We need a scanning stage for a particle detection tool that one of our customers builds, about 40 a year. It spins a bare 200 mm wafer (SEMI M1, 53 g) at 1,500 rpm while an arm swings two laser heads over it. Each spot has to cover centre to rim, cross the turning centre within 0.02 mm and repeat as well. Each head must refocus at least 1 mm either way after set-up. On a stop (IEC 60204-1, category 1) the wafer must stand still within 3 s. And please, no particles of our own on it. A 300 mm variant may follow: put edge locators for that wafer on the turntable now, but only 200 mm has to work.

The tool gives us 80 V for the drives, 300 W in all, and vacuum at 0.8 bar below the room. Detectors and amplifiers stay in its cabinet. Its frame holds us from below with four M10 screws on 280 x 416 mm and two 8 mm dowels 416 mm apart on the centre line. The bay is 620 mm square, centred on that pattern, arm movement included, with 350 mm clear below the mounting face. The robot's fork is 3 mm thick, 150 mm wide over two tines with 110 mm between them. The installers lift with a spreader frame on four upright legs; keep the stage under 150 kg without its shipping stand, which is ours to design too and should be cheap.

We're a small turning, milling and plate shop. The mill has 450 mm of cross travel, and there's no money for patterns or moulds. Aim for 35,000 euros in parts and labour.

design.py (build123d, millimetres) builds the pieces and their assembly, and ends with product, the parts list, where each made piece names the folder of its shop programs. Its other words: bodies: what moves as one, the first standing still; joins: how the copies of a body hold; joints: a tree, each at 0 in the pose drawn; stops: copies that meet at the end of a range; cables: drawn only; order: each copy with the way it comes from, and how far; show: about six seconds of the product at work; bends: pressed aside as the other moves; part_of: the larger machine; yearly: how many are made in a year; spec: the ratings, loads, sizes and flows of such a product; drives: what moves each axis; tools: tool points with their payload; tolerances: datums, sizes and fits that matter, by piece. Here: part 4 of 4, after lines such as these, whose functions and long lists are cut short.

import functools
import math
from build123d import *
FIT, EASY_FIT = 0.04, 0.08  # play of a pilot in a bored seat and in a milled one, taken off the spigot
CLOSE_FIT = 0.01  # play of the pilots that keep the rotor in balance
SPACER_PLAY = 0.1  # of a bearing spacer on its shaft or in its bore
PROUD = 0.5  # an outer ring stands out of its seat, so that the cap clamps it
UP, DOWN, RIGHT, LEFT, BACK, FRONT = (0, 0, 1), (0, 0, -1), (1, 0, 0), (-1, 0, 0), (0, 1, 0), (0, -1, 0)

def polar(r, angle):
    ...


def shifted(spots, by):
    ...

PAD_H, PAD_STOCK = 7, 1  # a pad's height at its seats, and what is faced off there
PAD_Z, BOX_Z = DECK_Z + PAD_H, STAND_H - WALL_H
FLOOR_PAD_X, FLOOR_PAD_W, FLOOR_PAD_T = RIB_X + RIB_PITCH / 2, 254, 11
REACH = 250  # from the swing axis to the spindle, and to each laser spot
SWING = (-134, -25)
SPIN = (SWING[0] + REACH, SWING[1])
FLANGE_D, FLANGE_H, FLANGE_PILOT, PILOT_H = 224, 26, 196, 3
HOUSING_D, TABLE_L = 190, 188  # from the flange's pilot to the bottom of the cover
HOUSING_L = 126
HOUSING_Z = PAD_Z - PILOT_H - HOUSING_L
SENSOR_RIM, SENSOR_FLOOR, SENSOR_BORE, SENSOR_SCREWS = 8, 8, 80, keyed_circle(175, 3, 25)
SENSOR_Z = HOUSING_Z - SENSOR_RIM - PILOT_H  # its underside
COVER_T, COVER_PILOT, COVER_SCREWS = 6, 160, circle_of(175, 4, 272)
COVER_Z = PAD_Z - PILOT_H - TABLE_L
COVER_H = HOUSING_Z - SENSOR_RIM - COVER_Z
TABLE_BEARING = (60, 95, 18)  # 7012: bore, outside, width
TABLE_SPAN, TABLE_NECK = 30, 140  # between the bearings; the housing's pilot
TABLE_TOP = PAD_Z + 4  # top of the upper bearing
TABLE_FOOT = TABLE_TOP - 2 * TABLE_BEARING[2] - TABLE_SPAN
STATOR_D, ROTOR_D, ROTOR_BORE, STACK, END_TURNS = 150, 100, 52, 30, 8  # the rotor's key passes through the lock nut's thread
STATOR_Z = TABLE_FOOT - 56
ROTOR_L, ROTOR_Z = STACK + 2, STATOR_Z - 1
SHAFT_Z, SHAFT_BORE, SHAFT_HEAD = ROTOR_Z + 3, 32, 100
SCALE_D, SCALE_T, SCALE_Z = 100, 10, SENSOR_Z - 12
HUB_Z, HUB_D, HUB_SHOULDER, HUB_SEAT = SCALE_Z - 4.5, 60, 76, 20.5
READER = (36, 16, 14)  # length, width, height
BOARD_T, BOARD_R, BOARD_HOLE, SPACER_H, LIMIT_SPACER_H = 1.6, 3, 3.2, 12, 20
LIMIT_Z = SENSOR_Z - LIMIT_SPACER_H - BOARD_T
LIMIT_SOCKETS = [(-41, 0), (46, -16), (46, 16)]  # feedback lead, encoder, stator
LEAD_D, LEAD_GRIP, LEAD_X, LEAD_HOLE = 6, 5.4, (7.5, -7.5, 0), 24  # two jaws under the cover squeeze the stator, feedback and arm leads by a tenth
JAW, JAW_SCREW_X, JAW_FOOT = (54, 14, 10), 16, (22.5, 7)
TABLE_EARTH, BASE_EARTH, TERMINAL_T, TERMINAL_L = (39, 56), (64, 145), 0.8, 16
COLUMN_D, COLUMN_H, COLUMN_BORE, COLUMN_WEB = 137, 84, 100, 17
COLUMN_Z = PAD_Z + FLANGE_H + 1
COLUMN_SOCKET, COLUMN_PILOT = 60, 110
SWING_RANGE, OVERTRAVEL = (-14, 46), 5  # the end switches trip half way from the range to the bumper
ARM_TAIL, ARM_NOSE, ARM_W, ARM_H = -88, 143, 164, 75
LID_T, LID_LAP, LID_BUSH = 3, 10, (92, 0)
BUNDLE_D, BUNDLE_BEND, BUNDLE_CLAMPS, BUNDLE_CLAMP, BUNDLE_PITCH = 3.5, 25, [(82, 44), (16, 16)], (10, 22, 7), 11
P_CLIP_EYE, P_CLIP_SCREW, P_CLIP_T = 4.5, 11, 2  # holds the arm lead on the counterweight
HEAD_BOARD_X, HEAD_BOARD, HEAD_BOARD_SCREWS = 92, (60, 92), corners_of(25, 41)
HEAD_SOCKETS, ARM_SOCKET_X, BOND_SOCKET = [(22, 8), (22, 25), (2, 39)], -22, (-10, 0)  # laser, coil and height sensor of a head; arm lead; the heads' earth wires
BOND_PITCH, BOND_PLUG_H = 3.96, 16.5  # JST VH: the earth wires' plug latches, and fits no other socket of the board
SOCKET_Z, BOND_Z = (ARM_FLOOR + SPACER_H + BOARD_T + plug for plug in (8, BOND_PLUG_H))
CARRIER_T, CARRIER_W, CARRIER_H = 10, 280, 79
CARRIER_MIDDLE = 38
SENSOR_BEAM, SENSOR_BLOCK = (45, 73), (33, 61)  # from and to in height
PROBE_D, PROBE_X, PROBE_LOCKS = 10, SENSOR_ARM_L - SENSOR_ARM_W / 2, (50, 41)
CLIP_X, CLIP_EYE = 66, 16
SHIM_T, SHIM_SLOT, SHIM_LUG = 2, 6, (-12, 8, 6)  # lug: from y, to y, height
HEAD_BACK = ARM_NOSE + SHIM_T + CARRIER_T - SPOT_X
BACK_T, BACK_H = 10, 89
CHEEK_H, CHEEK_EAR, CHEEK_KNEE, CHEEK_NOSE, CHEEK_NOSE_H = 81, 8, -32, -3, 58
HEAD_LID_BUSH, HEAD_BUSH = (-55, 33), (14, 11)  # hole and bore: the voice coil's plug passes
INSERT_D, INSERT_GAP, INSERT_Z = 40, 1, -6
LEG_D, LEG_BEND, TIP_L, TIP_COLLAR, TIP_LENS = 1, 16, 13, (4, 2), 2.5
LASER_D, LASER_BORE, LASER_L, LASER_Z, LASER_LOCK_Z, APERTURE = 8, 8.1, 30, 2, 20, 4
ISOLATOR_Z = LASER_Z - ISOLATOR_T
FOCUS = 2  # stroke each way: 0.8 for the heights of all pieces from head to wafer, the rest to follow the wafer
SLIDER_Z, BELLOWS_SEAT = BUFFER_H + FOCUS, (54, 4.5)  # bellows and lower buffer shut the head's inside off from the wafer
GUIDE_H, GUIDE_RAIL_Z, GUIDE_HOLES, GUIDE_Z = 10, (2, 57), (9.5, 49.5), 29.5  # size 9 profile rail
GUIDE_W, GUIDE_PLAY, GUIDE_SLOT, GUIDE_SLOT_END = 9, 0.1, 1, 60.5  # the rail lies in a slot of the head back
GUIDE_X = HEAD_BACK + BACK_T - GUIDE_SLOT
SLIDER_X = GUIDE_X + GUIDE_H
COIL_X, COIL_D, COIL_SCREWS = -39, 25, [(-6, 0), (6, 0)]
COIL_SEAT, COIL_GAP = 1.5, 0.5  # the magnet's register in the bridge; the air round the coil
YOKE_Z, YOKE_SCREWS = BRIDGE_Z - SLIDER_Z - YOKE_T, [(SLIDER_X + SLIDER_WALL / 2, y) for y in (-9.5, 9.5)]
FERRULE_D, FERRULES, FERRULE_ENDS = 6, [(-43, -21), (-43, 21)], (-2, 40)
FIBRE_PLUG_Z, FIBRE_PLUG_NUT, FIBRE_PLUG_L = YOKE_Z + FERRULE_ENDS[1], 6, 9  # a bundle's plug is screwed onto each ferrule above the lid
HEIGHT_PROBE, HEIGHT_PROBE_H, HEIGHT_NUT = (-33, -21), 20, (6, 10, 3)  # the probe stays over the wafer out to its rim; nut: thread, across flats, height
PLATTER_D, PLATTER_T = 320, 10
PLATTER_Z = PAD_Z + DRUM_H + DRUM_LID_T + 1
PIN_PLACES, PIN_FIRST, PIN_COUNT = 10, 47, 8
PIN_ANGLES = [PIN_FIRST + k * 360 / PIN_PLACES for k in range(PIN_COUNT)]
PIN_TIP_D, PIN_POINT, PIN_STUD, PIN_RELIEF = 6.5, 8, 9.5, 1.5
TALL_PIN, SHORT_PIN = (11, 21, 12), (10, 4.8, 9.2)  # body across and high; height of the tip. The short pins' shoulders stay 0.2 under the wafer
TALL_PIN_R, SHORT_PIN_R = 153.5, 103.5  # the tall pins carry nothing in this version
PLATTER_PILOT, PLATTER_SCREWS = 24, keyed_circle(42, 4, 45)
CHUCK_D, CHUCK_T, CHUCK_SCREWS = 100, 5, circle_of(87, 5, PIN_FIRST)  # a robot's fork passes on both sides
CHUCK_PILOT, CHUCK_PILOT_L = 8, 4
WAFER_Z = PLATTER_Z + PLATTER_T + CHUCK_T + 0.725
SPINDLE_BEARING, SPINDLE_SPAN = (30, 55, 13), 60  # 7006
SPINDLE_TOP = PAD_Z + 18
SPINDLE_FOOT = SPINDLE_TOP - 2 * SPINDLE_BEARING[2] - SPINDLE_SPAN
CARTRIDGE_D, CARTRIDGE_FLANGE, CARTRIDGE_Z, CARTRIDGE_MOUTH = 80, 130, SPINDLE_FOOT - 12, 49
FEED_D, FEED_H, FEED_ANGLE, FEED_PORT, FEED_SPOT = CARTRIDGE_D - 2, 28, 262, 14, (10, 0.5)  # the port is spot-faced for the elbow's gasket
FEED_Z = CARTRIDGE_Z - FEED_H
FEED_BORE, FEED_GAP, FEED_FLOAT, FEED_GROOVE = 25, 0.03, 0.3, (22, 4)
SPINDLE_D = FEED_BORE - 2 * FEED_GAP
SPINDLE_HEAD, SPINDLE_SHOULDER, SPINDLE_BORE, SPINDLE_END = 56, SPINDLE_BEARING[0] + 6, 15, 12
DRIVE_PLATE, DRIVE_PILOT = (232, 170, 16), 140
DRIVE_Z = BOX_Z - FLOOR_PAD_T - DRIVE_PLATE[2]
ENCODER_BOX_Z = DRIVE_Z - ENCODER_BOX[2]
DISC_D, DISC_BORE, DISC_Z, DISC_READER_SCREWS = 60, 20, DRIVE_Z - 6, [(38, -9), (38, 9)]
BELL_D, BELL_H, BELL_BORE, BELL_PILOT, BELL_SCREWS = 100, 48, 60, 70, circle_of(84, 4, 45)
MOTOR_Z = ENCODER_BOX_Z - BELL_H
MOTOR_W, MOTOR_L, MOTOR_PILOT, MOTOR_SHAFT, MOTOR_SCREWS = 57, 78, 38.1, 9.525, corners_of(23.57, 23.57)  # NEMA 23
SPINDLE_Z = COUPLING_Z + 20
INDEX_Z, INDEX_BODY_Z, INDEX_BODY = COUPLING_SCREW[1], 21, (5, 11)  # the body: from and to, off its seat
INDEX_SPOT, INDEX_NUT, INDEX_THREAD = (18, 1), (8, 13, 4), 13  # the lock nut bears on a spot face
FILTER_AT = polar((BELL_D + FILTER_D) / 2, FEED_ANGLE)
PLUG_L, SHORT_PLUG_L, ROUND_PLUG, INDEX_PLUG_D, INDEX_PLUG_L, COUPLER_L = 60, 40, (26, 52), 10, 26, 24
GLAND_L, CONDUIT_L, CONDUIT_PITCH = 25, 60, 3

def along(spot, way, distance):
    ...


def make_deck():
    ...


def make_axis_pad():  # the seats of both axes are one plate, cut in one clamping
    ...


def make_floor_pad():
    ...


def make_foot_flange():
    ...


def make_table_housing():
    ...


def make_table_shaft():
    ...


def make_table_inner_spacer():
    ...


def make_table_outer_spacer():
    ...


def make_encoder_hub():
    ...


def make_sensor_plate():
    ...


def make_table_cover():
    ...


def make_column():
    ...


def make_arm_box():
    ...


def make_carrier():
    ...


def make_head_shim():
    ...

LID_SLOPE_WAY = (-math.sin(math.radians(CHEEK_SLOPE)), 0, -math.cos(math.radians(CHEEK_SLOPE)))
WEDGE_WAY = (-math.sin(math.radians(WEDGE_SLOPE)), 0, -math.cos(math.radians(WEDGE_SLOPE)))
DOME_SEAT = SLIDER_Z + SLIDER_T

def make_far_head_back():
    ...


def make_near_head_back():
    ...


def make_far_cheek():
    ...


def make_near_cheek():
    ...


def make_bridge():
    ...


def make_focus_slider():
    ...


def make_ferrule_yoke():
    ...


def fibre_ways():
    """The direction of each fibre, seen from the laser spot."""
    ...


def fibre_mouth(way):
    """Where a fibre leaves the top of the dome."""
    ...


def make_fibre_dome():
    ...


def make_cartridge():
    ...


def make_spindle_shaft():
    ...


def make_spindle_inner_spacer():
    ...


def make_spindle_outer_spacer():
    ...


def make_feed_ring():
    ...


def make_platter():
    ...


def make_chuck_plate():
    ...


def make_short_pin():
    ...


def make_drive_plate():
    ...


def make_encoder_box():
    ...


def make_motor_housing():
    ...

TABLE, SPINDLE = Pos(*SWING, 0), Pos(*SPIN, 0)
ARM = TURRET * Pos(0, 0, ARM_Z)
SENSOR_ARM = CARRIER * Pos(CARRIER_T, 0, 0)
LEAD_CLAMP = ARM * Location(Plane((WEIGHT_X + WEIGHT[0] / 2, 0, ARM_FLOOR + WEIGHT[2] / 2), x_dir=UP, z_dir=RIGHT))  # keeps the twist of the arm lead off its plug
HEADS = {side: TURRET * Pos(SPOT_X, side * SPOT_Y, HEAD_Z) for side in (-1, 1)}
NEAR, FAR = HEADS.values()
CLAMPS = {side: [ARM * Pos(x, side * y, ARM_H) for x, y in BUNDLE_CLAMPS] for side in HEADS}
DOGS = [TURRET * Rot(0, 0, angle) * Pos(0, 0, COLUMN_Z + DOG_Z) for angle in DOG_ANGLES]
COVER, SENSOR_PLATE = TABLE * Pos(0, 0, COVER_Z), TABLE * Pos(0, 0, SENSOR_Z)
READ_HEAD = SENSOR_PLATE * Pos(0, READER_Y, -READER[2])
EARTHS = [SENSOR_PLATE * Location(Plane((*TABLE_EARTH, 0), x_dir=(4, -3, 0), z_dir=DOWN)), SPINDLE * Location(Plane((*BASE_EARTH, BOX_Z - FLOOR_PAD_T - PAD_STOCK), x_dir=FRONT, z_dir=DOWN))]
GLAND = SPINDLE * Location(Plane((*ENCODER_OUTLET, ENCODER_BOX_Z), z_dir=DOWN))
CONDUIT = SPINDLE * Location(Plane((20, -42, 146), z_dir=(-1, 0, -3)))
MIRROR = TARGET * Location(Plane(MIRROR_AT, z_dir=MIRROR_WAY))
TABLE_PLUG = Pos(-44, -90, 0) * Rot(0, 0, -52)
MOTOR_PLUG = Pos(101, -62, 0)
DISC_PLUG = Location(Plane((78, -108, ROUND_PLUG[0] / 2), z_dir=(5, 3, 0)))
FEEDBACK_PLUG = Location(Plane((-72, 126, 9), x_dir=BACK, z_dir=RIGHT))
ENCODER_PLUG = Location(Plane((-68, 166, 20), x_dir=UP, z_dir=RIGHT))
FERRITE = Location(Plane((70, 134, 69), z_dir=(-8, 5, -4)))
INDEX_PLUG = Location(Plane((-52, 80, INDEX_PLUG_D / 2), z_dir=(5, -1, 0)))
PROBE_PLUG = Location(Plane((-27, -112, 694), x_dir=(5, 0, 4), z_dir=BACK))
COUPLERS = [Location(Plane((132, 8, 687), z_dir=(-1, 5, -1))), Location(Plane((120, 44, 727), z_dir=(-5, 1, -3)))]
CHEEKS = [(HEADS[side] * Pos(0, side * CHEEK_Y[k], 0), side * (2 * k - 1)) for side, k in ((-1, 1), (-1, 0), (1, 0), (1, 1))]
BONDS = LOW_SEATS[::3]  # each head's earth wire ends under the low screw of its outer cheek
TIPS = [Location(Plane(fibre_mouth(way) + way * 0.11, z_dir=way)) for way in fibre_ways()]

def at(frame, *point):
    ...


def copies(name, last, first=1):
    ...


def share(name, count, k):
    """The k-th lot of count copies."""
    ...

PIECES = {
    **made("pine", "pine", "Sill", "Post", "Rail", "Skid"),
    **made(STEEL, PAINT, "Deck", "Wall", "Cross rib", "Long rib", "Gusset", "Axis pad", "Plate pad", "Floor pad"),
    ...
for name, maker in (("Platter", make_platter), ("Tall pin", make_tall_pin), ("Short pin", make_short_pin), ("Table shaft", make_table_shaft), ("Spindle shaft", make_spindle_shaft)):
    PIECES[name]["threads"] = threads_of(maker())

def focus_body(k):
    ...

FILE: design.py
ARM_LOTS = {
    "Table bearing inner ring": 2, "Table inner spacer": 1, "Table shaft": 1, "Table lock nut": 1, "Swing rotor": 1, "Rotor key": 1, "Encoder hub": 1, "Hub screw": 4, "Hub dowel": 2, "Swing encoder ring": 1, "Limit magnet": 1,
    "Column": 1, "Column screw": 6, "Column dowel": 2, "Stop dog": 2, "Dog screw": 4, "Arm box": 1, "Arm screw": 6, "Counterweight": 1, "Counterweight screw": 2, "Head board": 1, "Board spacer": 4, "Board screw": 4, "Arm lid": 1,
    "Arm lid screw": 6, "Arm grommet": 1, "Bundle clamp": 4, "Bundle clamp screw": 4, "Head shim": 2, "Carrier": 1, "Carrier screw": 4, "Carrier dowel": 2, "Sensor arm": 1, "Sensor arm screw": 2, "Wafer sensor": 1, "Sensor lock screw": 2, "Cable clip": 1, "Cable clamp": 1, "Cable clamp screw": 1,
    "Near head back": 1, "Far head back": 1, "Head screw": 12, "Head dowel": 4, "Near cheek": 2, "Far cheek": 2, "Cheek screw": 8, "Cheek low screw": 4, "Head earth terminal": 2, "Cheek dowel": 4, "Near side strip": 2, "Far side strip": 2,
    "Clamp plate": 4, "Clamp screw": 8, "Clamp middle screw": 4, "Near head plate": 1, "Far head plate": 1, "Head plate screw": 16, "Near wedge": 1, "Far wedge": 1, "Wedge screw": 4, "Wedge top screw": 2,
    "Near head lid": 1, "Far head lid": 1, "Head lid screw": 8, "Head grommet": 2, "Focus rail": 2, "Rail screw": 4, "Bridge": 2, "Bridge screw": 4, "Focus motor magnet": 2, "Magnet screw": 4,
    "Bridge dowel": 4, "Focus buffer": 4, "Dust bellows": 2, "Height sensor": 2, "Height sensor nut": 2,
    "Sensor plug": 1, "Fibre coupler": 2,  # they ride on the arm only for shipping; in the host they are plugged in and stand still
}
PLATTER_LOTS = {
    "Spindle bearing inner ring": 2, "Spindle inner spacer": 1, "Spindle shaft": 1, "Spindle lock nut": 1, "Platter": 1, "Platter O-ring": 1, "Platter screw": 4, "Chuck O-ring": 1, "Chuck plate": 1,
    "Chuck screw": 5, "Tall pin": 8, "Short pin": 8, "Balance screw": PIN_PLACES, "Spindle encoder disc": 1, "Coupling": 1, "Spindle motor shaft": 1,
}
BODIES = {
    "frame": ["Deck-1"],
    "arm": [copy for name, count in ARM_LOTS.items() for copy in copies(name, count)],
    "platter": [copy for name, count in PLATTER_LOTS.items() for copy in copies(name, count)],
    "near focus": focus_body(0),
    "far focus": focus_body(1),
}

# The base is arc welded with fillet seams, stress relieved at 600 C, milled in one clamping from above and one from below, and painted
# Both lock nuts (turned with a tube spanner), the platter's pins and all screws that turn with an axis have thread lock, which is no join here
JOINS = [
    *[["Deck-1", copy, "weld"] for copy in copies("Wall", 2) + copies("Cross rib", 3) + copies("Long rib", 2) + copies("Gusset", 4) + ["Axis pad-1", "Plate pad-1"]],
    *[[wall, copy, "weld"] for k, wall in enumerate(copies("Wall", 2)) for copy in copies("Cross rib", 3) + share("Gusset", 2, k) + ["Floor pad-1"]],
    *[[f"Long rib-{k}", f"Cross rib-{k + n}", "weld"] for k in (1, 2) for n in (0, 1)],
    *[["Deck-1", rail, "rests"] for rail in copies("Rail", 2)],
    ["Mirror-1", "Mirror cell-1", "glue"], ["Swing stator-1", "Table housing-1", "glue"], ["Swing encoder ring-1", "Encoder hub-1", "glue"], ["Limit magnet-1", "Encoder hub-1", "glue"],
    ["Arm grommet-1", "Arm lid-1", "snap"], ["Head grommet-1", "Near head lid-1", "snap"], ["Head grommet-2", "Far head lid-1", "snap"],
    ["Column dowel-1", "Table shaft-1", "press"], ["Column dowel-2", "Column-1", "press"], ["Hub dowel-1", "Table shaft-1", "press"], ["Hub dowel-2", "Encoder hub-1", "press"],
    *[[dowel, "Sensor plate-1", "press"] for dowel in copies("Read head dowel", 2)],
    *[[dowel, "Arm box-1", "press"] for dowel in copies("Carrier dowel", 2)],
    *[[dowel, "Drive plate-1", "press"] for dowel in copies("Encoder box dowel", 2)],
    *[[dowel, f"{hand} head back-1", "press"] for k, hand in enumerate(("Near", "Far")) for dowel in share("Head dowel", 2, k) + share("Cheek dowel", 2, k) + share("Bridge dowel", 2, k)],
    *[[tip, f"Fibre dome-{k + 1}", "glue"] for k in (0, 1) for tip in share("Fibre tip", len(TIPS), k)],
    *[[f"Isolator-{k}", f"Laser-{k}", "glue"] for k in (1, 2)],  # turned to the diode's polarisation
    *[[buffer, seat, "press"] for buffer, seat in zip(copies("Focus buffer", 4), ("Near head plate-1", "Far head plate-1", *copies("Bridge", 2)))],
    ["Cable clip-1", "Sensor arm-1", "glue"], ["Tie mount-1", "Encoder box-1", "glue"],
    ["Spindle encoder disc-1", "Spindle shaft-1", "clamp"], ["Coupling-1", "Spindle shaft-1", "clamp"], ["Coupling-1", "Spindle motor shaft-1", "clamp"],
    ["Housing tie-1", "Motor housing-1", "tie"], ["Housing tie-1", "Vacuum filter-1", "tie"],
]


def measured(part, datums=(), *features, position=0.03):
    """Dowel holes are reamed to H7, and measured for their position; datums: a point on the seating face, and one on the register."""
    dowels = [{"at": along(h["at"], h["way"], h["depth"] / 2), "d": h["d"], "size": "H7", "position": position} for h in part.notes["holes"] if h["ream"]]
    return {"general": "ISO 2768-mK", **({"datums": datums} if datums else {}), "features": dowels + list(features)}


def fit(d, z, band, centre=(0, 0), **more):
    return {"at": [*centre, z], "d": d, "size": band, **more}


def height(x, z, band=0.05):
    return {"at": [x, 0, z], "place": band}


def flat(point, band=0.05):
    return {"at": list(point), "place": band}


def spacer_limits(part, r, length, d, band):
    return measured(part, [(r, 0, 0)], height(r, length, 0.02), fit(d, length / 2, band))


def head_back_limits(part):
    """The rail's slot: its floor from the back, and one flank from the other."""
    flank = lambda side: (GUIDE_X + GUIDE_SLOT / 2, side * (GUIDE_W + GUIDE_PLAY) / 2, GUIDE_Z)
    return measured(part, [(HEAD_BACK, 0, GUIDE_Z), flank(-1)], flat((GUIDE_X, 0, GUIDE_Z)), flat(flank(1), 0.04))


# The bearings' rings go on line to line, not pressed: nut and cap clamp them. Every height from the wafer to the heads is held to 0.05, and so is every length from the
# swing axis to the spots. The short pins leave between 100.12 and 100.4 of radius for a wafer of 100.1 at most.
# The wafer runs true within 0.012 at its rim: the spindle shaft's two shoulders are ground square to its journals within 0.002, the platter's faces are lapped parallel
# within 0.005, and the chuck plate's top to its seat within 0.002.
TOLERANCES = {
    "Deck": measured(make_deck(), position=0.15),
    "Axis pad": measured(make_axis_pad(), [(CARTRIDGE_D / 2 + 5, 0, PAD_H), (CARTRIDGE_D / 2, 0, PAD_H / 2)], fit(CARTRIDGE_D, PAD_H / 2, "H7"), fit(FLANGE_PILOT, PAD_H / 2, "H8", (-REACH, 0), position=0.15),
                         height(-REACH - FLANGE_D / 2 + 5, PAD_H)),
    "Floor pad": measured(make_floor_pad(), [(DRIVE_PILOT / 2 + 5, 0, 0)], fit(DRIVE_PILOT, FLOOR_PAD_T / 2, "H8", position=0.05)),
    "Foot flange": measured(make_foot_flange(), [(FLANGE_D / 2 - 5, 0, 0)], fit(FLANGE_PILOT - EASY_FIT, -PILOT_H / 2, "h7"), fit(TABLE_NECK, 5, "H7"), height(TABLE_NECK / 2 + 5, -PILOT_H)),
    "Table housing": measured(make_table_housing(), [(HOUSING_D / 2 - 5, 0, HOUSING_L)], fit(TABLE_BEARING[1], TABLE_TOP - HOUSING_Z - 9, "H6", ra=0.8), fit(TABLE_NECK - FIT, HOUSING_L + 3, "h7"),
                              fit(STATOR_D, STATOR_Z - HOUSING_Z + STACK / 2, "H7"), fit(COVER_PILOT, PILOT_H, "H7"), height(TABLE_BEARING[1] / 2 - 2, TABLE_FOOT - HOUSING_Z), height(TABLE_BEARING[1] / 2 + 3, TABLE_TOP - PROUD - HOUSING_Z)),
    "Table shaft": measured(make_table_shaft(), [(TABLE_BEARING[0] / 2 + 3, 0, TABLE_TOP - SHAFT_Z)], fit(TABLE_BEARING[0], TABLE_TOP - SHAFT_Z - 9, "js5", ra=0.8), fit(ROTOR_BORE - FIT, 2, "h7"),
                            fit(COLUMN_SOCKET - FIT, COLUMN_Z - SHAFT_Z + 2, "h7"), height(SHAFT_HEAD / 2 - 3, COLUMN_Z - SHAFT_Z)),
    "Table inner spacer": spacer_limits(make_table_inner_spacer(), TABLE_BEARING[0] / 2 + 2, TABLE_SPAN, TABLE_BEARING[0] + SPACER_PLAY, "H8"),
    "Table outer spacer": spacer_limits(make_table_outer_spacer(), TABLE_BEARING[1] / 2 - 2, TABLE_SPAN, TABLE_BEARING[1] - SPACER_PLAY, "h8"),
    "Encoder hub": measured(make_encoder_hub(), (), fit(HUB_D - FIT, SCALE_Z - HUB_Z, "h6"), fit(ROTOR_BORE - FIT, ROTOR_Z - HUB_Z + 1, "h6")),
    "Sensor plate": measured(make_sensor_plate(), (), fit(COVER_PILOT - FIT, PILOT_H / 2, "h7"), fit(COVER_PILOT - FIT, SENSOR_RIM + 1.5 * PILOT_H, "h7")),
    "Table cover": measured(make_table_cover(), (), fit(COVER_PILOT, COVER_H - PILOT_H, "H8")),
    "Column": measured(make_column(), [(COLUMN_SOCKET / 2 + 3, 0, 0)], fit(COLUMN_SOCKET, 3, "H7"), fit(COLUMN_PILOT - EASY_FIT, COLUMN_H + 2, "h7"), height(COLUMN_D / 2 - 2, COLUMN_H)),
    "Arm box": measured(make_arm_box(), [(COLUMN_D / 2, 0, 0), (COLUMN_PILOT / 2, 0, 3)], fit(COLUMN_PILOT, 3, "H8"), flat((ARM_NOSE, 0, CARRIER_MIDDLE))),
    "Carrier": measured(make_carrier(), [(0, 0, CARRIER_MIDDLE)], flat((CARRIER_T, 0, CARRIER_MIDDLE))),
    "Head shim": measured(make_head_shim(), [(0, GUIDE_Z, 0)], flat((0, GUIDE_Z, SHIM_T), 0.01)),
    "Near head back": head_back_limits(make_near_head_back()), "Far head back": head_back_limits(make_far_head_back()), "Near cheek": measured(make_near_cheek()), "Far cheek": measured(make_far_cheek()),
    "Bridge": measured(make_bridge(), (), fit(COIL_D, COIL_SEAT / 2, "H7", (COIL_X, 0), position=0.05)),
    "Focus slider": measured(make_focus_slider(), [(SLIDER_X + 8, 0, SLIDER_Z), (SLIDER_X, 0, GUIDE_Z)], fit(INSERT_D, SLIDER_Z + 1, "H7", position=0.1), height(INSERT_D / 2 + 1, DOME_SEAT)),
    "Ferrule yoke": measured(make_ferrule_yoke(), position=0.2),
    "Fibre dome": measured(make_fibre_dome(), [(INSERT_D / 2 + 1, 0, DOME_SEAT), ((INSERT_D - FIT) / 2, 0, SLIDER_Z)], fit(INSERT_D - FIT, SLIDER_Z, "h7"), fit(LASER_BORE, DOME_SEAT, "H11", position=0.1),
                           height(LASER_D / 2 - 1, ISOLATOR_Z)),
    "Cartridge": measured(make_cartridge(), [(CARTRIDGE_D / 2 + 5, 0, 0)], fit(SPINDLE_BEARING[1], SPINDLE_TOP - PAD_Z - 6, "H6", ra=0.8), fit(CARTRIDGE_D - FIT, -PAD_H / 2, "h7"),
                          fit(CARTRIDGE_MOUTH, CARTRIDGE_Z - PAD_Z + PILOT_H / 2, "H8", position=0.1),
                          height(SPINDLE_BEARING[1] / 2 - 1.5, SPINDLE_FOOT - PAD_Z), height(SPINDLE_BEARING[1] / 2 + 2, SPINDLE_TOP - PROUD - PAD_Z)),
    "Spindle shaft": measured(make_spindle_shaft(), [(SPINDLE_BEARING[0] / 2 + 1.5, 0, SPINDLE_TOP - SPINDLE_Z)], fit(SPINDLE_BEARING[0], SPINDLE_TOP - SPINDLE_Z - 6, "js5", ra=0.8), fit(SPINDLE_D, FEED_Z - SPINDLE_Z + 6, "h5", ra=0.4),
                              fit(PLATTER_PILOT - CLOSE_FIT, PLATTER_Z - SPINDLE_Z + 2, "h5"), fit(DISC_BORE - FIT, DISC_Z - SPINDLE_Z - 4, "h7"), fit(SPINDLE_END, 6, "h7"), height(SPINDLE_HEAD / 2 - 2, PLATTER_Z - SPINDLE_Z)),
    "Spindle inner spacer": spacer_limits(make_spindle_inner_spacer(), SPINDLE_BEARING[0] / 2 + 1.5, SPINDLE_SPAN, SPINDLE_BEARING[0] + SPACER_PLAY, "H8"),
    "Spindle outer spacer": spacer_limits(make_spindle_outer_spacer(), SPINDLE_BEARING[1] / 2 - 1.5, SPINDLE_SPAN, SPINDLE_BEARING[1] - SPACER_PLAY, "h8"),
    "Feed ring": measured(make_feed_ring(), [(FEED_D / 2 - 3, 0, FEED_H), (-FEED_BORE / 2, 0, 6)], fit(FEED_BORE, 6, "H6", ra=0.8), fit(CARTRIDGE_MOUTH - FEED_FLOAT, FEED_H + PILOT_H / 2, "h8", position=0.05)),
    "Platter": measured(make_platter(), [(SPINDLE_HEAD / 2, 0, 0), (PLATTER_PILOT / 2, 0, 3)], fit(PLATTER_PILOT, 3, "H6"), fit(CHUCK_PILOT, PLATTER_T - 3, "H7", position=0.03), height(CHUCK_D / 3, PLATTER_T),
                        *[{"at": [*polar(SHORT_PIN_R, a), PLATTER_T / 2], "d": 6, "position": 0.1} for a in PIN_ANGLES]),
    "Short pin": measured(make_short_pin(), [(SHORT_PIN[0] / 2 - 1, 0, 0), (3, 0, -PIN_STUD / 2)], fit(PIN_TIP_D, SHORT_PIN[1] + 0.5, "h9", position=0.05), height(SHORT_PIN[0] / 2 - 1, SHORT_PIN[1])),
    "Chuck plate": measured(make_chuck_plate(), [(CHUCK_D / 2 - 2, 0, 0)], fit(CHUCK_PILOT - CLOSE_FIT, -CHUCK_PILOT_L / 2, "h7"), height(CHUCK_D / 2 - 2, CHUCK_T)),
    "Drive plate": measured(make_drive_plate(), (), fit(DRIVE_PILOT - EASY_FIT, DRIVE_PLATE[2] + 1, "h8")),
    "Encoder box": measured(make_encoder_box(), (), fit(BELL_PILOT, PILOT_H / 2, "H7", position=0.05)),
    "Motor housing": measured(make_motor_housing(), (), fit(BELL_PILOT - FIT, BELL_H + 1, "h7"), fit(MOTOR_PILOT + FIT, 1, "H7")),
}


def turned_by(frame, way):
    return list(Vector(at(frame, *way)) - frame.position)


def put(names, way=None, travel=60, frame=Pos()):
    step = {"put": [names] if isinstance(names, str) else names}
    return {**step, "from": turned_by(frame, way), "travel": travel} if way else step


def group(name, way, travel, *steps, frame=Pos()):
    return [{"group": name, "steps": list(steps)}, put("@" + name, way, travel, frame)]

def head_steps(k, hand):
    """One head, built on the clean bench."""
    on_head, one, out = functools.partial(put, frame=ARM), lambda name: f"{name}-{k + 1}", 2 * k - 1
    yoke = [put(one("Ferrule yoke")), put(share("Fibre ferrule", 2, k), DOWN, 45), on_head(share("Ferrule set screw", 2, k), RIGHT, 10)]
    optics = [put(one("Fibre dome")), *group(f"{hand} laser", UP, 30, put(one("Laser")), put(one("Isolator"), DOWN, 10)), on_head(one("Laser set screw"), RIGHT, 20),
              *[put(tip, UP, 15, ARM * place) for tip, place in zip(share("Fibre tip", len(TIPS), k), TIPS)]]
    steps = [
        put(f"{hand} head back-1"), on_head(share("Head dowel", 2, k), LEFT, 25), on_head(share("Bridge dowel", 2, k), RIGHT, 20),
        on_head(one("Focus rail"), RIGHT, 20), on_head(share("Rail screw", 2, k), RIGHT, 20),
        *group(f"{hand} bridge", RIGHT, 20, put(one("Bridge")), put(f"Focus buffer-{k + 3}", DOWN, 10), frame=ARM), on_head(share("Bridge screw", 2, k), LEFT, 20),
        *group(f"{hand} slider", DOWN, 100, put(one("Focus slider")), on_head(one("Focus carriage"), LEFT, 20), on_head(share("Carriage screw", 4, k), RIGHT, 20),
               {"group": f"{hand} yoke", "steps": yoke}, {"group": f"{hand} optics", "steps": optics}, put([f"@{hand} optics", f"@{hand} yoke"], UP, 70),  # together: the fan-outs' legs join them, and have no slack
               put(share("Yoke screw", 2, k), UP, 20), on_head(one("Dome set screw"), RIGHT, 20), put([one("Focus motor magnet"), one("Focus motor coil")], UP, 90), put(one("Coil screw"), DOWN, 20)),
        put(share("Magnet screw", 2, k), UP, 25),
    ]
    for n, (face, way) in enumerate((("Near", FRONT), ("Far", BACK))):
        cheek = 2 * k + n
        steps += [
            on_head(share("Cheek dowel", 1, cheek), way, 20), on_head(one(f"{face} cheek"), way, 20), on_head(share("Cheek screw", 2, cheek), way, 20),
            *[on_head(one("Head earth terminal"), way, 10)] * (n == k), on_head(share("Cheek low screw", 1, cheek), way, 20),
            *group(f"clamp {cheek + 1}", RIGHT, 20, put(share("Clamp plate", 1, cheek)), on_head(share("Clamp middle screw", 1, cheek), LEFT, 10), frame=ARM), on_head(share("Clamp screw", 2, cheek), RIGHT, 15),
        ]
    return steps + [
        *group(f"{hand} plate", DOWN, 40, put(f"{hand} head plate-1"), put(one("Height sensor"), UP, 20), put(one("Height sensor nut"), UP, 25), put(one("Focus buffer"), UP, 10), put(one("Dust bellows"), UP, 15)),
        on_head(one("Near side strip"), FRONT, 20), on_head(one("Far side strip"), BACK, 20), put(share("Head plate screw", 8, k), DOWN, 20),
        on_head(f"{hand} wedge-1", RIGHT, 60), put(share("Wedge screw", 2, k), DOWN, 20), put(one("Wedge top screw"), -Vector(WEDGE_WAY), 15, ARM),
        put(f"{hand} head lid-1", UP, 40), put(share("Head lid screw", 2, k), UP, 15), put(share("Head lid screw", 2, k + 2), -Vector(LID_SLOPE_WAY), 15, ARM), put(one("Head grommet"), UP, 15),
        put(share("Fibre plug", 2, k), UP, 15),
    ]


def bearing(name, k):
    return [f"{name} bearing outer ring-{k}", f"{name} bearing inner ring-{k}"]


# Leads and fibres are laid and plugged before each cover closes, and the table plug's crimp contacts go into its shell last; the order has steps for pieces only
ORDER = [
    put(copies("Sill", 2)), put(copies("Post", 4), UP), put(share("Post screw", 4, 0) + share("Post screw", 4, 2), DOWN, 90),
    put(copies("Rail", 2), UP), put(share("Post screw", 4, 1) + share("Post screw", 4, 3), UP, 90), put(copies("Skid", 2), UP, 50), put(copies("Skid screw", 12), UP, 80),
    *group("base", UP, 200, put("Deck-1"), put(["Axis pad-1", "Plate pad-1"], UP), put("Cross rib-2", DOWN), put(copies("Long rib", 2), DOWN, 150), put(["Cross rib-1", "Cross rib-3"], DOWN, 150),
           put(copies("Wall", 2), DOWN, 150), put(copies("Gusset", 4), DOWN, 150), put("Floor pad-1", DOWN), put(copies("Lifting eye", 4), UP, 30)),
    *group("rotary table", UP, 230, put("Table housing-1"), put("Swing stator-1", DOWN, 120), put(bearing("Table", 1), UP, 80), put(["Table outer spacer-1", "Table inner spacer-1"], UP, 70), put(bearing("Table", 2), UP, 40),
           put("Table cap-1", UP, 30), put(copies("Table cap screw", 6), UP, 30),
           *group("table shaft", UP, 140, put("Table shaft-1"), put("Rotor key-1", RIGHT, 15, ARM), put("Column dowel-1", UP, 20), put("Hub dowel-1", DOWN, 15)), put("Table lock nut-1", DOWN, 80), put("Swing rotor-1", DOWN, 60),
           *group("sensor plate", DOWN, 30, put("Sensor plate-1"), put(copies("Read head dowel", 2), DOWN, 15)), put(copies("Sensor plate screw", 3), DOWN, 25),
           *group("encoder hub", DOWN, 50, put("Encoder hub-1"), put("Hub dowel-2", DOWN, 25), put("Swing encoder ring-1", DOWN, 20), put("Limit magnet-1", DOWN, 10)), put(copies("Hub screw", 4), DOWN, 60),
           put("Swing encoder read head-1", DOWN, 20), put(copies("Read head screw", 2), DOWN, 30), put("Earth terminal-1", DOWN, 10), put("Earth screw-1", DOWN, 15),
           put(copies("Limit board spacer", 4), DOWN, 20), put("Limit board-1", DOWN, 30), put(copies("Limit board screw", 4), DOWN, 35), put("Table cover-1", DOWN, 60), put(copies("Table cover screw", 4), DOWN, 80),
           *group("lead jaws", DOWN, 15, put("Lead jaw-1"), put("Lead jaw-2", FRONT, 15), put("Jaw screw-1", BACK, 30), put("Jaw screw-2", FRONT, 30)), put(copies("Jaw foot screw", 2), DOWN, 25),
           put("Foot flange-1", UP, 50), put(copies("Housing screw", 6), UP, 50)),
    put(copies("Flange screw", 6), UP, 50),
    *group("spindle", UP, 260, put("Cartridge-1"), put(bearing("Spindle", 1), UP, 100), put(["Spindle outer spacer-1", "Spindle inner spacer-1"], UP, 90), put(bearing("Spindle", 2), UP, 30),
           put("Spindle cap-1", UP, 20), put(copies("Spindle cap screw", 4), UP, 25), put("Spindle shaft-1", UP, 270), put("Spindle lock nut-1", DOWN, 180),
           put("Feed ring-1", DOWN, 170), put(copies("Feed ring screw", 4), DOWN, 45)),
    put(copies("Cartridge screw", 6), UP, 45), put("Vacuum elbow-1", (*polar(1, FEED_ANGLE), 0), 8),
    *group("drive plate", DOWN, 60, put("Drive plate-1"), put(copies("Encoder box dowel", 2), DOWN, 20), put("Spindle encoder reader-1", DOWN, 20), put(copies("Reader screw", 2), DOWN, 20)),
    put(copies("Drive plate screw", 6), DOWN, 35), put("Spindle encoder disc-1", DOWN, 40), put("Coupling-1", DOWN, 20),
    {"group": "motor", "steps": [put("Encoder box-1"), put("Motor housing-1", DOWN, 20), put(copies("Motor housing screw", 4), UP, 35), put("Tie mount-1", FRONT, 15), put("Encoder gland-1", DOWN, 15),
                                 put(["Spindle motor-1", "Spindle motor shaft-1"], DOWN, 30), put(copies("Motor screw", 4), DOWN, 90)]},
    {"put": ["@motor"], "path": [[0, 0, -60], [-110, 0, 0], [0, -320, 20]]},  # in between the front posts, and up onto the coupling
    put(copies("Encoder box screw", 4), DOWN, 35), put("Earth terminal-2", DOWN, 10), put("Earth screw-2", DOWN, 15),
    *group("index sensor", LEFT, 40, put("Index sensor-1"), put("Index sensor nut-1", RIGHT, 40)), put("Vacuum filter-1", (*polar(1, FEED_ANGLE), 0), 20), {"put": ["Housing tie-1"], "in_place": "tied"},
    put("Drum-1", UP), put("Drum lid-1", UP), put(copies("Drum screw", 6), UP), put("Platter O-ring-1", UP, 20), put("Platter-1", UP, 30), put(copies("Platter screw", 4), UP, 25),
    put("Chuck O-ring-1", UP, 15), put("Chuck plate-1", UP, 20), put(copies("Chuck screw", 5), UP, 20), put(copies("Tall pin", 8) + copies("Short pin", 8) + copies("Balance screw", PIN_PLACES), UP, 20),
    put("Stop seat-1", UP, 20), *group("bumper", UP, 30, put("Stop post-1"), put("Bumper-1", DOWN, 40)), put("Stop screw-1", UP, 60),
    *group("column", UP, 60, put("Column-1"), put("Column dowel-2", UP, 20), *[step for k, dog in enumerate(DOGS) for step in (put(f"Stop dog-{k + 1}", RIGHT, 20, dog), put(share("Dog screw", 2, k), RIGHT, 40, dog))]),
    put(copies("Column screw", 6), UP, 110), put("Guard band-1", UP, 40), put(copies("Band screw", 3), UP, 45),
    put("Pad plate-1", UP, 20), put(copies("Pad plate screw", 4), UP, 30), put("Target bar-1", FRONT, 50), put(copies("Target bar screw", 2), UP, 35),
    *group("target", FRONT, 40, put("Target bracket-1"), put("Mirror cell-1", UP, 20, MIRROR), put("Mirror cell screw-1", UP, 20, MIRROR), put("Mirror-1", UP, 10, MIRROR)), put(copies("Target screw", 2), FRONT, 30),
    put("Arm box-1", UP, 30), put(copies("Arm screw", 6), UP, 95), put("Counterweight-1", UP, 70), put(copies("Counterweight screw", 2), UP, 80), put("Cable clamp-1", RIGHT, 15, ARM), put("Cable clamp screw-1", RIGHT, 15, ARM),
    put(copies("Board spacer", 4), UP, 70), put("Head board-1", UP, 70), put(copies("Board screw", 4), UP, 75), put(copies("Carrier dowel", 2), RIGHT, 20, ARM),
    *group("carrier", RIGHT, 30, put("Carrier-1"), put("Sensor arm-1", RIGHT, 20, ARM), put(copies("Sensor arm screw", 2), LEFT, 25, ARM), put("Wafer sensor-1", UP, 45),
           put("Sensor lock screw-1", FRONT, 15, ARM), put("Sensor lock screw-2", RIGHT, 15, ARM), put("Cable clip-1", UP, 15), frame=ARM),
    put(copies("Carrier screw", 4), RIGHT, 30, ARM),
    *[step for k, hand in enumerate(("Near", "Far")) for step in (*group(f"{hand} head", RIGHT, 40, *head_steps(k, hand), frame=ARM), put(f"Head shim-{k + 1}", UP, 85), put(share("Head screw", 6, k), LEFT, 25, ARM))],
    *group("arm lid", UP, 30, put("Arm lid-1"), put("Arm grommet-1", UP, 15)), put(copies("Arm lid screw", 6), UP, 20), put(copies("Bundle clamp", 4), UP, 15), put(copies("Bundle clamp screw", 4), UP, 20),
    put(["Table plug-1", "Motor plug-1", "Spindle encoder plug-1", "Index plug-1", "Feedback plug-1", "Encoder plug-1"], UP, 20), put("Ferrite sleeve-1", LEFT, 30), put(["Sensor plug-1", *copies("Fibre coupler", 2)], UP, 60),
]


def route(body, frame, *points):
    """Points (x, y, z) or (x, y, z, direction) of a cable on one body."""
    return [(body, Vector(at(frame, *p[:3])), Vector(turned_by(frame, p[3])) if len(p) > 3 else None) for p in points]


def cable(d, finish, *routes):
    """Where no direction is given, the cable follows the arc through its neighbours."""
    points, through = [point for part in routes for point in part], []
    for k, (body, spot, way) in enumerate(points):
        chords = [b[1] - a[1] for a, b in zip(points, points[1:])][max(k - 1, 0) : k + 1]
        way = sum((chord / chord.length**2 for chord in chords), Vector()) if way is None else way
        through.append([body, [round(v, 2) for v in spot], [round(v, 3) for v in way.normalized()]])
    return {"d": d, "finish": finish, "through": through}


def into(plug, length, body="frame", aside=(0, 0), lead=10):
    return route(body, plug, (*aside, length + lead, DOWN), (*aside, length, DOWN))


def on_hank(hank, angle, twist=0, off=0):
    """A point on a hank of cable, or off its middle line."""
    centre, u, v = map(Vector, hank[:3])
    (c, s), (out, up) = polar(1, angle), polar(off, twist)
    normal = u.cross(v).normalized()
    return tuple(centre + u * c + v * s + (v * c - u * s).cross(normal).normalized() * out + normal * up)


def coiled(hank, strand, start, end):
    """One of the two bundles in a hank: it creeps once round the hank's middle line, so that its turns lie side by side."""
    turns, thickness = hank[3:]
    angles = range(start, 360 * (turns - 1) + end + 1, 45)
    return route("arm", WORLD, *[on_hank(hank, a, 90 + (a - start + 180 * strand) / turns, thickness) for a in angles])


def table_lead(k, *inside):
    """One of the three twisted leads from the table's plug up through the jaws under the cover."""
    middle = [(-40, -86, 95), (-42, -70, 132), (-52, -34, 159), (-73, 26, 176), (-104, 75, 195), (-145, 74, 204)]
    twisted = []
    for n, (before, spot, after) in enumerate(zip([(-44, -90, PLUG_L)] + middle, middle, middle[1:] + [(*SWING, COVER_Z - 22)])):
        across = Plane(spot, x_dir=Vector(BACK).cross(Vector(after) - Vector(before)), z_dir=Vector(after) - Vector(before))
        twisted.append(tuple(across.from_local_coords(polar(LEAD_OFF, LEAD_ANGLES[k] - 30 * (len(middle) - n)))))
    return cable(LEAD_D, BLACK_LEAD, route("frame", Pos(TABLE_PLUG.position), (*polar(LEAD_OFF, LEAD_ANGLES[k] - 180), PLUG_L, UP)), route("frame", WORLD, *twisted),
                 route("frame", COVER, (LEAD_X[k], 0, -JAW[2], UP), (LEAD_X[k], 0, 0, UP)), *inside)


def two_bends(start, way, end, radius):
    """The way from start along way, by an arc, a straight and an arc, to end upward: the two ends of the straight."""
    straight = (end - start).normalized()
    for _ in range(40):
        first, last = (radius * math.tan(math.radians(straight.get_angle(v)) / 2) for v in (way, Vector(UP)))
        corners = start + way * first, end - Vector(UP) * last
        straight = (straight + (corners[1] - corners[0]).normalized()).normalized()
    return (*(corners[0] + straight * first), tuple(straight)), (*(corners[1] - straight * last), tuple(straight))


def head_cables(k, side):
    """Fibres, bundles and leads of one head; points count as on the far head."""
    head, focus = HEADS[side], ("near focus", "far focus")[k]
    handed = lambda body, *points: route(body, head, *[(x, side * y, z, *[(a, side * b, c) for a, b, c in way]) for x, y, z, *way in points])
    fibres = []
    for way in fibre_ways():
        collar, half = fibre_mouth(way) + way * TIP_COLLAR[1], math.copysign(1, way.Y)
        end = Vector(*FERRULES[half > 0], YOKE_Z + FERRULE_ENDS[0]) + Vector(collar.X / 8, (collar.Y - 9 * half) / 4, 0)
        low, high = two_bends(collar, way, end, LEG_BEND)
        fibres.append(cable(LEG_D, "#c9a227 plastic", route(focus, head, (*collar, tuple(way)), low, high, (*end, UP))))
    inside = [
        handed(focus, (0, 0, LASER_Z + LASER_L, UP), (-7, 0, 48)) + handed("arm", (-16, 14, 60), (-34, 35, 64)),
        handed(focus, (COIL_X, COIL_D / 2 - 2.5, DOME_SEAT + 6, BACK)) + handed("arm", (-46, 26, 22), (-54, 32, 45)),
        handed("arm", (*HEIGHT_PROBE, HEIGHT_PROBE_H, UP), (-22, -14, 36), (-17, 0, 55), (-22, 22, 58), (-40, 37, 60)),
    ]
    leads = []
    for n, start in enumerate(inside):
        (x, y), (u, v) = shifted([polar(1.5, 120 * n)], HEAD_LID_BUSH)[0], polar(5.5, side * (50 + 40 * n))
        over = handed("arm", (x, y, CHEEK_H - 5, UP), (x, y, CHEEK_H + 4, UP), (x - 22, y - 12, BACK_H + 8 + n))
        down = route("arm", ARM * Pos(*LID_BUSH, ARM_H), (u + 12, v + side * 36, 12 + n), (u, v, 2, DOWN), (u, v, -8, DOWN))
        leads.append(cable(2.2, BLACK_LEAD, start, over, down, route("arm", ARM * Pos(HEAD_BOARD_X, 0, 0), (HEAD_SOCKETS[n][0], side * HEAD_SOCKETS[n][1], SOCKET_Z, DOWN))))
    cheek, out = CHEEKS[3 * k]
    bond = cable(1.6, BLACK_LEAD, route("arm", BONDS[k], (0.6 * TERMINAL_L, 0, 1.3, RIGHT)), route("arm", cheek, (-88, out * 6, 29), (-100, out * 4, 45), (-114, out * -14, 66), (-126, out * -40, 89)),
                 route("arm", ARM * Pos(*LID_BUSH, ARM_H), (-2, side * 30, 9), (-6, side * 3, 2, DOWN), (-6, side * 3, -8, DOWN)), route("arm", ARM * Pos(HEAD_BOARD_X, side * BOND_PITCH / 2, 0), (*BOND_SOCKET, BOND_Z, DOWN)))
    bundles = []
    for n, (x, y) in enumerate(FERRULES):
        top, lane, (length, _, height) = FIBRE_PLUG_Z + FIBRE_PLUG_L, math.copysign(BUNDLE_PITCH / 2, y), BUNDLE_CLAMP
        crown = Vector(at(head, x, y, top + BUNDLE_BEND))
        back = (Vector(at(CLAMPS[side][0], 4 * length, lane, 0)) - crown).project_to_plane(Plane.XY).normalized()
        arch = route(focus, head, (x, y, top, UP)) + [("arm", crown + back * BUNDLE_BEND, back)]
        held = [point for clamp in CLAMPS[side] for point in route("arm", clamp, *[(end * length / 2, lane, height / 2, LEFT) for end in (1, -1)])]
        rise = route("arm", CLAMPS[side][1], (-length / 2 - BUNDLE_BEND, lane, height / 2 + BUNDLE_BEND, UP))
        first, last, way_in, way_out = HANK_ENDS[k]
        aside = (0, 8 * n - 4)
        bundles.append(cable(BUNDLE_D, BLACK_LEAD, arch, held, rise, route("arm", Pos(4 * n, 2 * n, 3 * n), *way_in), coiled(HANKS[k], n, first, last), route("arm", Pos(0, 0, 5 * n), *way_out), into(COUPLERS[1 - k], COUPLER_L, "arm", aside, 6)))
    return [*fibres, *leads, bond, *bundles]


WORLD, BLACK_LEAD, EARTH_LEAD = Pos(), "#151516 plastic", "#7a9a2a plastic"
LEAD_OFF, LEAD_ANGLES = 3.6, (80, 200, 320)
MOUTH, MOUTH_Z = 7, LIMIT_Z + BOARD_T + 2.5  # of the limit board's side-entry sockets
# For shipping, the length of the fibre bundles from the rear clamps to the host lies on the arm in two hanks: centre, two half axes, turns of each bundle, half thickness.
HANKS = [((-49, -92, 671), (66, -17, -2), (9, 60, -23), 7, 10.5), ((7, -28, 658), (131, 14, 3), (-12, 56, -13), 7, 10.5)]
HANK_TIES = [(0, 290), (0, 255), (0, 222), (0, 185), (1, 300)]  # hank and angle
HANK_ENDS = [(225, 45, [(-132, -66, 690)], [(-14, -8, 668), (20, 44, 682), (66, 62, 694)]), (225, 45, [(-118, -30, 684)], [(68, 56, 658), (90, 86, 668), (120, 66, 672)])]  # first and last angle; way in; way out

# Rails, all from the host's cabinet and fused there:
#   80 V 6 A   swing amplifier -> table plug (three pins a phase) -> stator lead -> swing stator (2 A, 6 A peak)
#              spindle amplifier -> motor plug -> spindle motor (2.3 A, 9 A peak)
#   24 V 7 A   two focus amplifiers -> table plug -> arm lead -> head board -> voice coils (1 A, 3 A peak)
#   24 V 0.5 A table plug -> arm lead -> head board -> height sensors (20 mA each), behind a 0.1 A fuse on the board
#              wafer sensor -> sensor plug; index sensor -> index plug (20 mA each)
#   5 V 1 A    table plug -> feedback lead -> limit board -> limit and home switches, swing encoder, the stator's Hall sensors and thermistor
#              table plug -> arm lead -> head board -> two lasers (60 mA each)
#              feedback plug -> Hall sensors and thermistor of the spindle motor; encoder plug -> its encoder; spindle encoder plug -> reader on the drive plate
#   earth      table plug -> stator lead -> stator -> earth screw under the sensor plate; motor plug -> spindle motor -> earth screw under the base
#              table plug -> arm lead -> head board -> a cheek of each head
# The host's stop button and door switch drop the lasers' enable and stop the drives in category 1 of IEC 60204-1: the amplifiers brake into their resistor, the platter
# in 2.4 s; after 3 s a contactor cuts the 80 V rail and shorts the windings. The vacuum stays on, and the door stays locked until the spindle's encoder stands still.
# The swing amplifier trips at 60 deg/s and at the end switches, which leaves the bumper under 1 J. There are no holding brakes: both hinges are upright.
# The spindle takes 0.17 N m at 1500 rpm. The angle from its index to the pins' gap is taught at set-up.
# Scattered light goes by 32 legs a head, in two bundles, to a detector coupler.
CABLES = [
    table_lead(0, route("frame", COVER, (27, 0, 20, RIGHT), (42, -1, 20, RIGHT)), route("frame", SENSOR_PLATE, (61, -4, -12, UP), (61, -4, STATOR_Z - END_TURNS - SENSOR_Z, UP))),
    table_lead(1, route("frame", TABLE, (LIMIT_SOCKETS[0][0] + MOUTH + 4, 0, LIMIT_Z - 3.2, LEFT), (LIMIT_SOCKETS[0][0] + MOUTH, 0, LIMIT_Z - 3.2, LEFT))),
    table_lead(2, route("frame", TABLE, (0, 0, LIMIT_Z, UP)), route("arm", ARM, (0, 0, -75, UP)), route("arm", LEAD_CLAMP, (-8, 0, P_CLIP_EYE, RIGHT), (6, 0, P_CLIP_EYE, RIGHT)),
               route("arm", ARM, (0, 0, 64, RIGHT), (42, 0, 64, RIGHT), (HEAD_BOARD_X + ARM_SOCKET_X, 0, SOCKET_Z, DOWN))),
    cable(3, BLACK_LEAD, route("frame", READ_HEAD, (READER[0] / 2, 0, READER[2] / 2, RIGHT)), route("frame", TABLE, (50, -48, MOUTH_Z + 6), (66, -28, MOUTH_Z + 1), (LIMIT_SOCKETS[1][0] + MOUTH, LIMIT_SOCKETS[1][1], MOUTH_Z, LEFT))),
    cable(3, BLACK_LEAD, route("frame", SENSOR_PLATE, (61, 4, STATOR_Z - END_TURNS - SENSOR_Z, DOWN), (64, 4, 2), (64, 11, -12)), route("frame", TABLE, (LIMIT_SOCKETS[2][0] + MOUTH, LIMIT_SOCKETS[2][1], MOUTH_Z, LEFT))),
    cable(3, EARTH_LEAD, route("frame", EARTHS[0], (TERMINAL_L, 0, 2.2, RIGHT)), route("frame", SENSOR_PLATE, (67, 34, -10), (69, 11, -12), (68, 2, 1, UP), (67, 2, STATOR_Z - END_TURNS - SENSOR_Z, UP))),
    cable(3, EARTH_LEAD, route("frame", EARTHS[1], (TERMINAL_L, 0, 2.2, RIGHT)), route("frame", SPINDLE, (62, 90, 222), (54, 30, 145), (MOTOR_W / 2, 4, 125, LEFT))),
    *[item for k, side in enumerate(HEADS) for item in head_cables(k, side)],
    cable(5, "#a9aaa2 plastic", route("arm", SENSOR_ARM * Pos(0, 0, SENSOR_BEAM[1] + CLIP_EYE), (PROBE_X, 0, SENSOR_BLOCK[1] + 3 - SENSOR_BEAM[1] - CLIP_EYE, UP), (PROBE_X, 0, -18, UP), (PROBE_X - 18, 0, 0, LEFT), (CLIP_X - 4, 0, 0, LEFT), (20, 0, -3)),
          route("arm", WORLD, (10, -68, 646), (4, -44, 664), (-14, -46, 689)), into(PROBE_PLUG, SHORT_PLUG_L, "arm", lead=4)),
    *[cable(2.4, "white plastic", route("arm", WORLD, *[on_hank(HANKS[k], angle + twist / 120, twist, HANKS[k][4] + 3) for twist in range(0, 721, 60)])) for k, angle in HANK_TIES],
    cable(2.4, "white plastic", route("frame", Pos(-42, -88, 0), *[(*polar(LEAD_OFF + 4, turn), 76 + turn / 150) for turn in range(0, 721, 60)])),
    cable(8, BLACK_LEAD, route("frame", SPINDLE, (MOTOR_W / 2, -8, 125, RIGHT), (64, -14, 138), (82, -36, 180), (52, -64, 210), (19, -66, 186), (8, -62, 155), (-6, -54, 110)), into(MOTOR_PLUG, ROUND_PLUG[1])),
    cable(3.5, BLACK_LEAD, route("frame", SPINDLE, (36, 20, DRIVE_Z - 2.5, BACK), (36, 32, DRIVE_Z - 2.5, BACK), (60, 32, DRIVE_Z - 2.5, FRONT), (56, -26, DRIVE_Z - 2.5, FRONT)), route("frame", GLAND, (0, 0, -6, UP))),  # long enough to unplug with the box lowered
    cable(8, "#222224 plastic", route("frame", GLAND, (0, 0, -6, UP), (0, 0, GLAND_L, UP)), route("frame", CONDUIT, (0, 0, 0, UP), (0, 0, CONDUIT_L, UP)), route("frame", SPINDLE, (-4, -14, 48), (14, 20, 20), (52, 18, 10), (56, -20, 10)),
          into(DISC_PLUG, ROUND_PLUG[1])),
    cable(1.6, BLACK_LEAD, route("frame", CONDUIT, *[(*polar(4.9, turn), CONDUIT_PITCH * turn / 360) for turn in range(0, 360 * CONDUIT_L // CONDUIT_PITCH + 1, 90)])),
    cable(14, BLACK_LEAD, route("frame", SPINDLE, (12, MOTOR_W / 2, 112, BACK), (22, 72, 102), (37, 111, 71), (20, 143, 33), (-27, 154, 19), (-80, 152, 15)), into(FEEDBACK_PLUG, PLUG_L)),
    cable(6, BLACK_LEAD, route("frame", SPINDLE, (-8, MOTOR_W / 2, 118, BACK), (-10, 90, 100), (-26, 140, 79)), route("frame", FERRITE, (0, 0, 0, UP), (0, 0, 18, UP)), into(ENCODER_PLUG, PLUG_L, aside=(4, 0))),
    cable(4, BLACK_LEAD, route("frame", SPINDLE, (-2, MOTOR_W / 2, 106, BACK), (-4, 90, 80), (-23, 145, 55), (-70, 182, 28)), into(ENCODER_PLUG, PLUG_L, aside=(-4, 0))),
    cable(4, "#a39a72 plastic", route("frame", SPINDLE, (INDEX_SPOT[1] - BELL_D / 2 - sum(INDEX_BODY) / 2, 0, MOTOR_Z + INDEX_BODY_Z - 9.5, DOWN), (-66, 28, 130), (-83, 60, 80), (-104, 84, 40)), into(INDEX_PLUG, INDEX_PLUG_L, lead=4)),
    cable(4, "white plastic", route("frame", SPINDLE, (*FILTER_AT, FEED_Z + FEED_PORT - 8, DOWN), (*FILTER_AT, ENCODER_BOX_Z - 8, DOWN))),
]

product = {
    "name": "Rotary wafer stage with scanning arm",
    "yearly": 40,
    "part_of": "wafer particle detection system",
    "pieces": PIECES,
    "bodies": BODIES,
    "joins": JOINS,
    "joints": [
        {"name": "swing", "type": "hinge", "on": "frame", "moves": "arm", "at": [*SWING, TABLE_TOP], "axis": UP, "range": SWING_RANGE},
        {"name": "spin", "type": "hinge", "on": "frame", "moves": "platter", "at": [*SPIN, SPINDLE_TOP], "axis": UP},
        *[{"name": name, "type": "slide", "on": "arm", "moves": name, "at": at(head, SLIDER_X - 6, 0, GUIDE_Z), "axis": UP, "range": [-FOCUS, FOCUS]} for name, head in (("near focus", NEAR), ("far focus", FAR))],
    ],
    "stops": [{"joint": f"{hand} focus", "at": end, "between": [f"{name}-{k}", f"Focus buffer-{n}"]} for k, hand in ((1, "near"), (2, "far")) for end, name, n in ((-FOCUS, "Focus slider", k), (FOCUS, "Ferrule yoke", k + 2))],
    "bends": [[f"Dust bellows-{k}", f"Focus slider-{k}"] for k in (1, 2)],
    "drives": [
        {"joint": "swing", "by": ["Swing stator-1", "Swing rotor-1"], "rated": 8, "peak": 24, "speed": 30, "brake": False},
        {"joint": "spin", "by": ["Spindle motor-1", "Spindle motor shaft-1"], "rated": 0.33, "peak": 1.3, "speed": 9000, "brake": False},
        *[{"joint": name, "by": [f"Focus motor magnet-{k}", f"Focus motor coil-{k}"], "rated": 8, "peak": 24, "speed": 20, "brake": False} for k, name in ((1, "near focus"), (2, "far focus"))],
    ],
    "tools": [{"on": "Chuck plate-1", "at": [*SPIN, WAFER_Z], "payload_kg": 0.053}, *[{"on": f"Fibre dome-{k}", "at": at(head, 0, 0, INSERT_Z), "payload_kg": 0} for k, head in ((1, NEAR), (2, FAR))]],
    "tolerances": TOLERANCES,
    "cables": CABLES,
    "order": ORDER,
    "show": [
        {"move": {"swing": SWING_RANGE[0], "spin": 90}, "seconds": 0.8},
        {"move": {"swing": 0, "spin": 360, "far focus": -FOCUS, "near focus": FOCUS}, "seconds": 1},
        {"move": {"swing": 23, "spin": 1080, "far focus": FOCUS, "near focus": -FOCUS}, "seconds": 1.6, "steady": True},
        {"move": {"swing": SWING_RANGE[1], "spin": 1800, "far focus": 0, "near focus": 0}, "seconds": 1.6, "steady": True},
        {"move": {"swing": 0, "spin": 2160}, "seconds": 1.2},
    ],
    "spec": {
        "grams": 135000,
        "volts": 80,
        "watts": 300,
        "flows": [{"of": "air", "bar": 0.8, "in": [*SPIN, PLATTER_Z + PLATTER_T + 2], "out": at(SPINDLE, *FILTER_AT, FEED_Z + FEED_PORT - 10), "bore": 2}],  # the chuck's vacuum, 0.8 bar under the room, stated as a pressure
    },
}
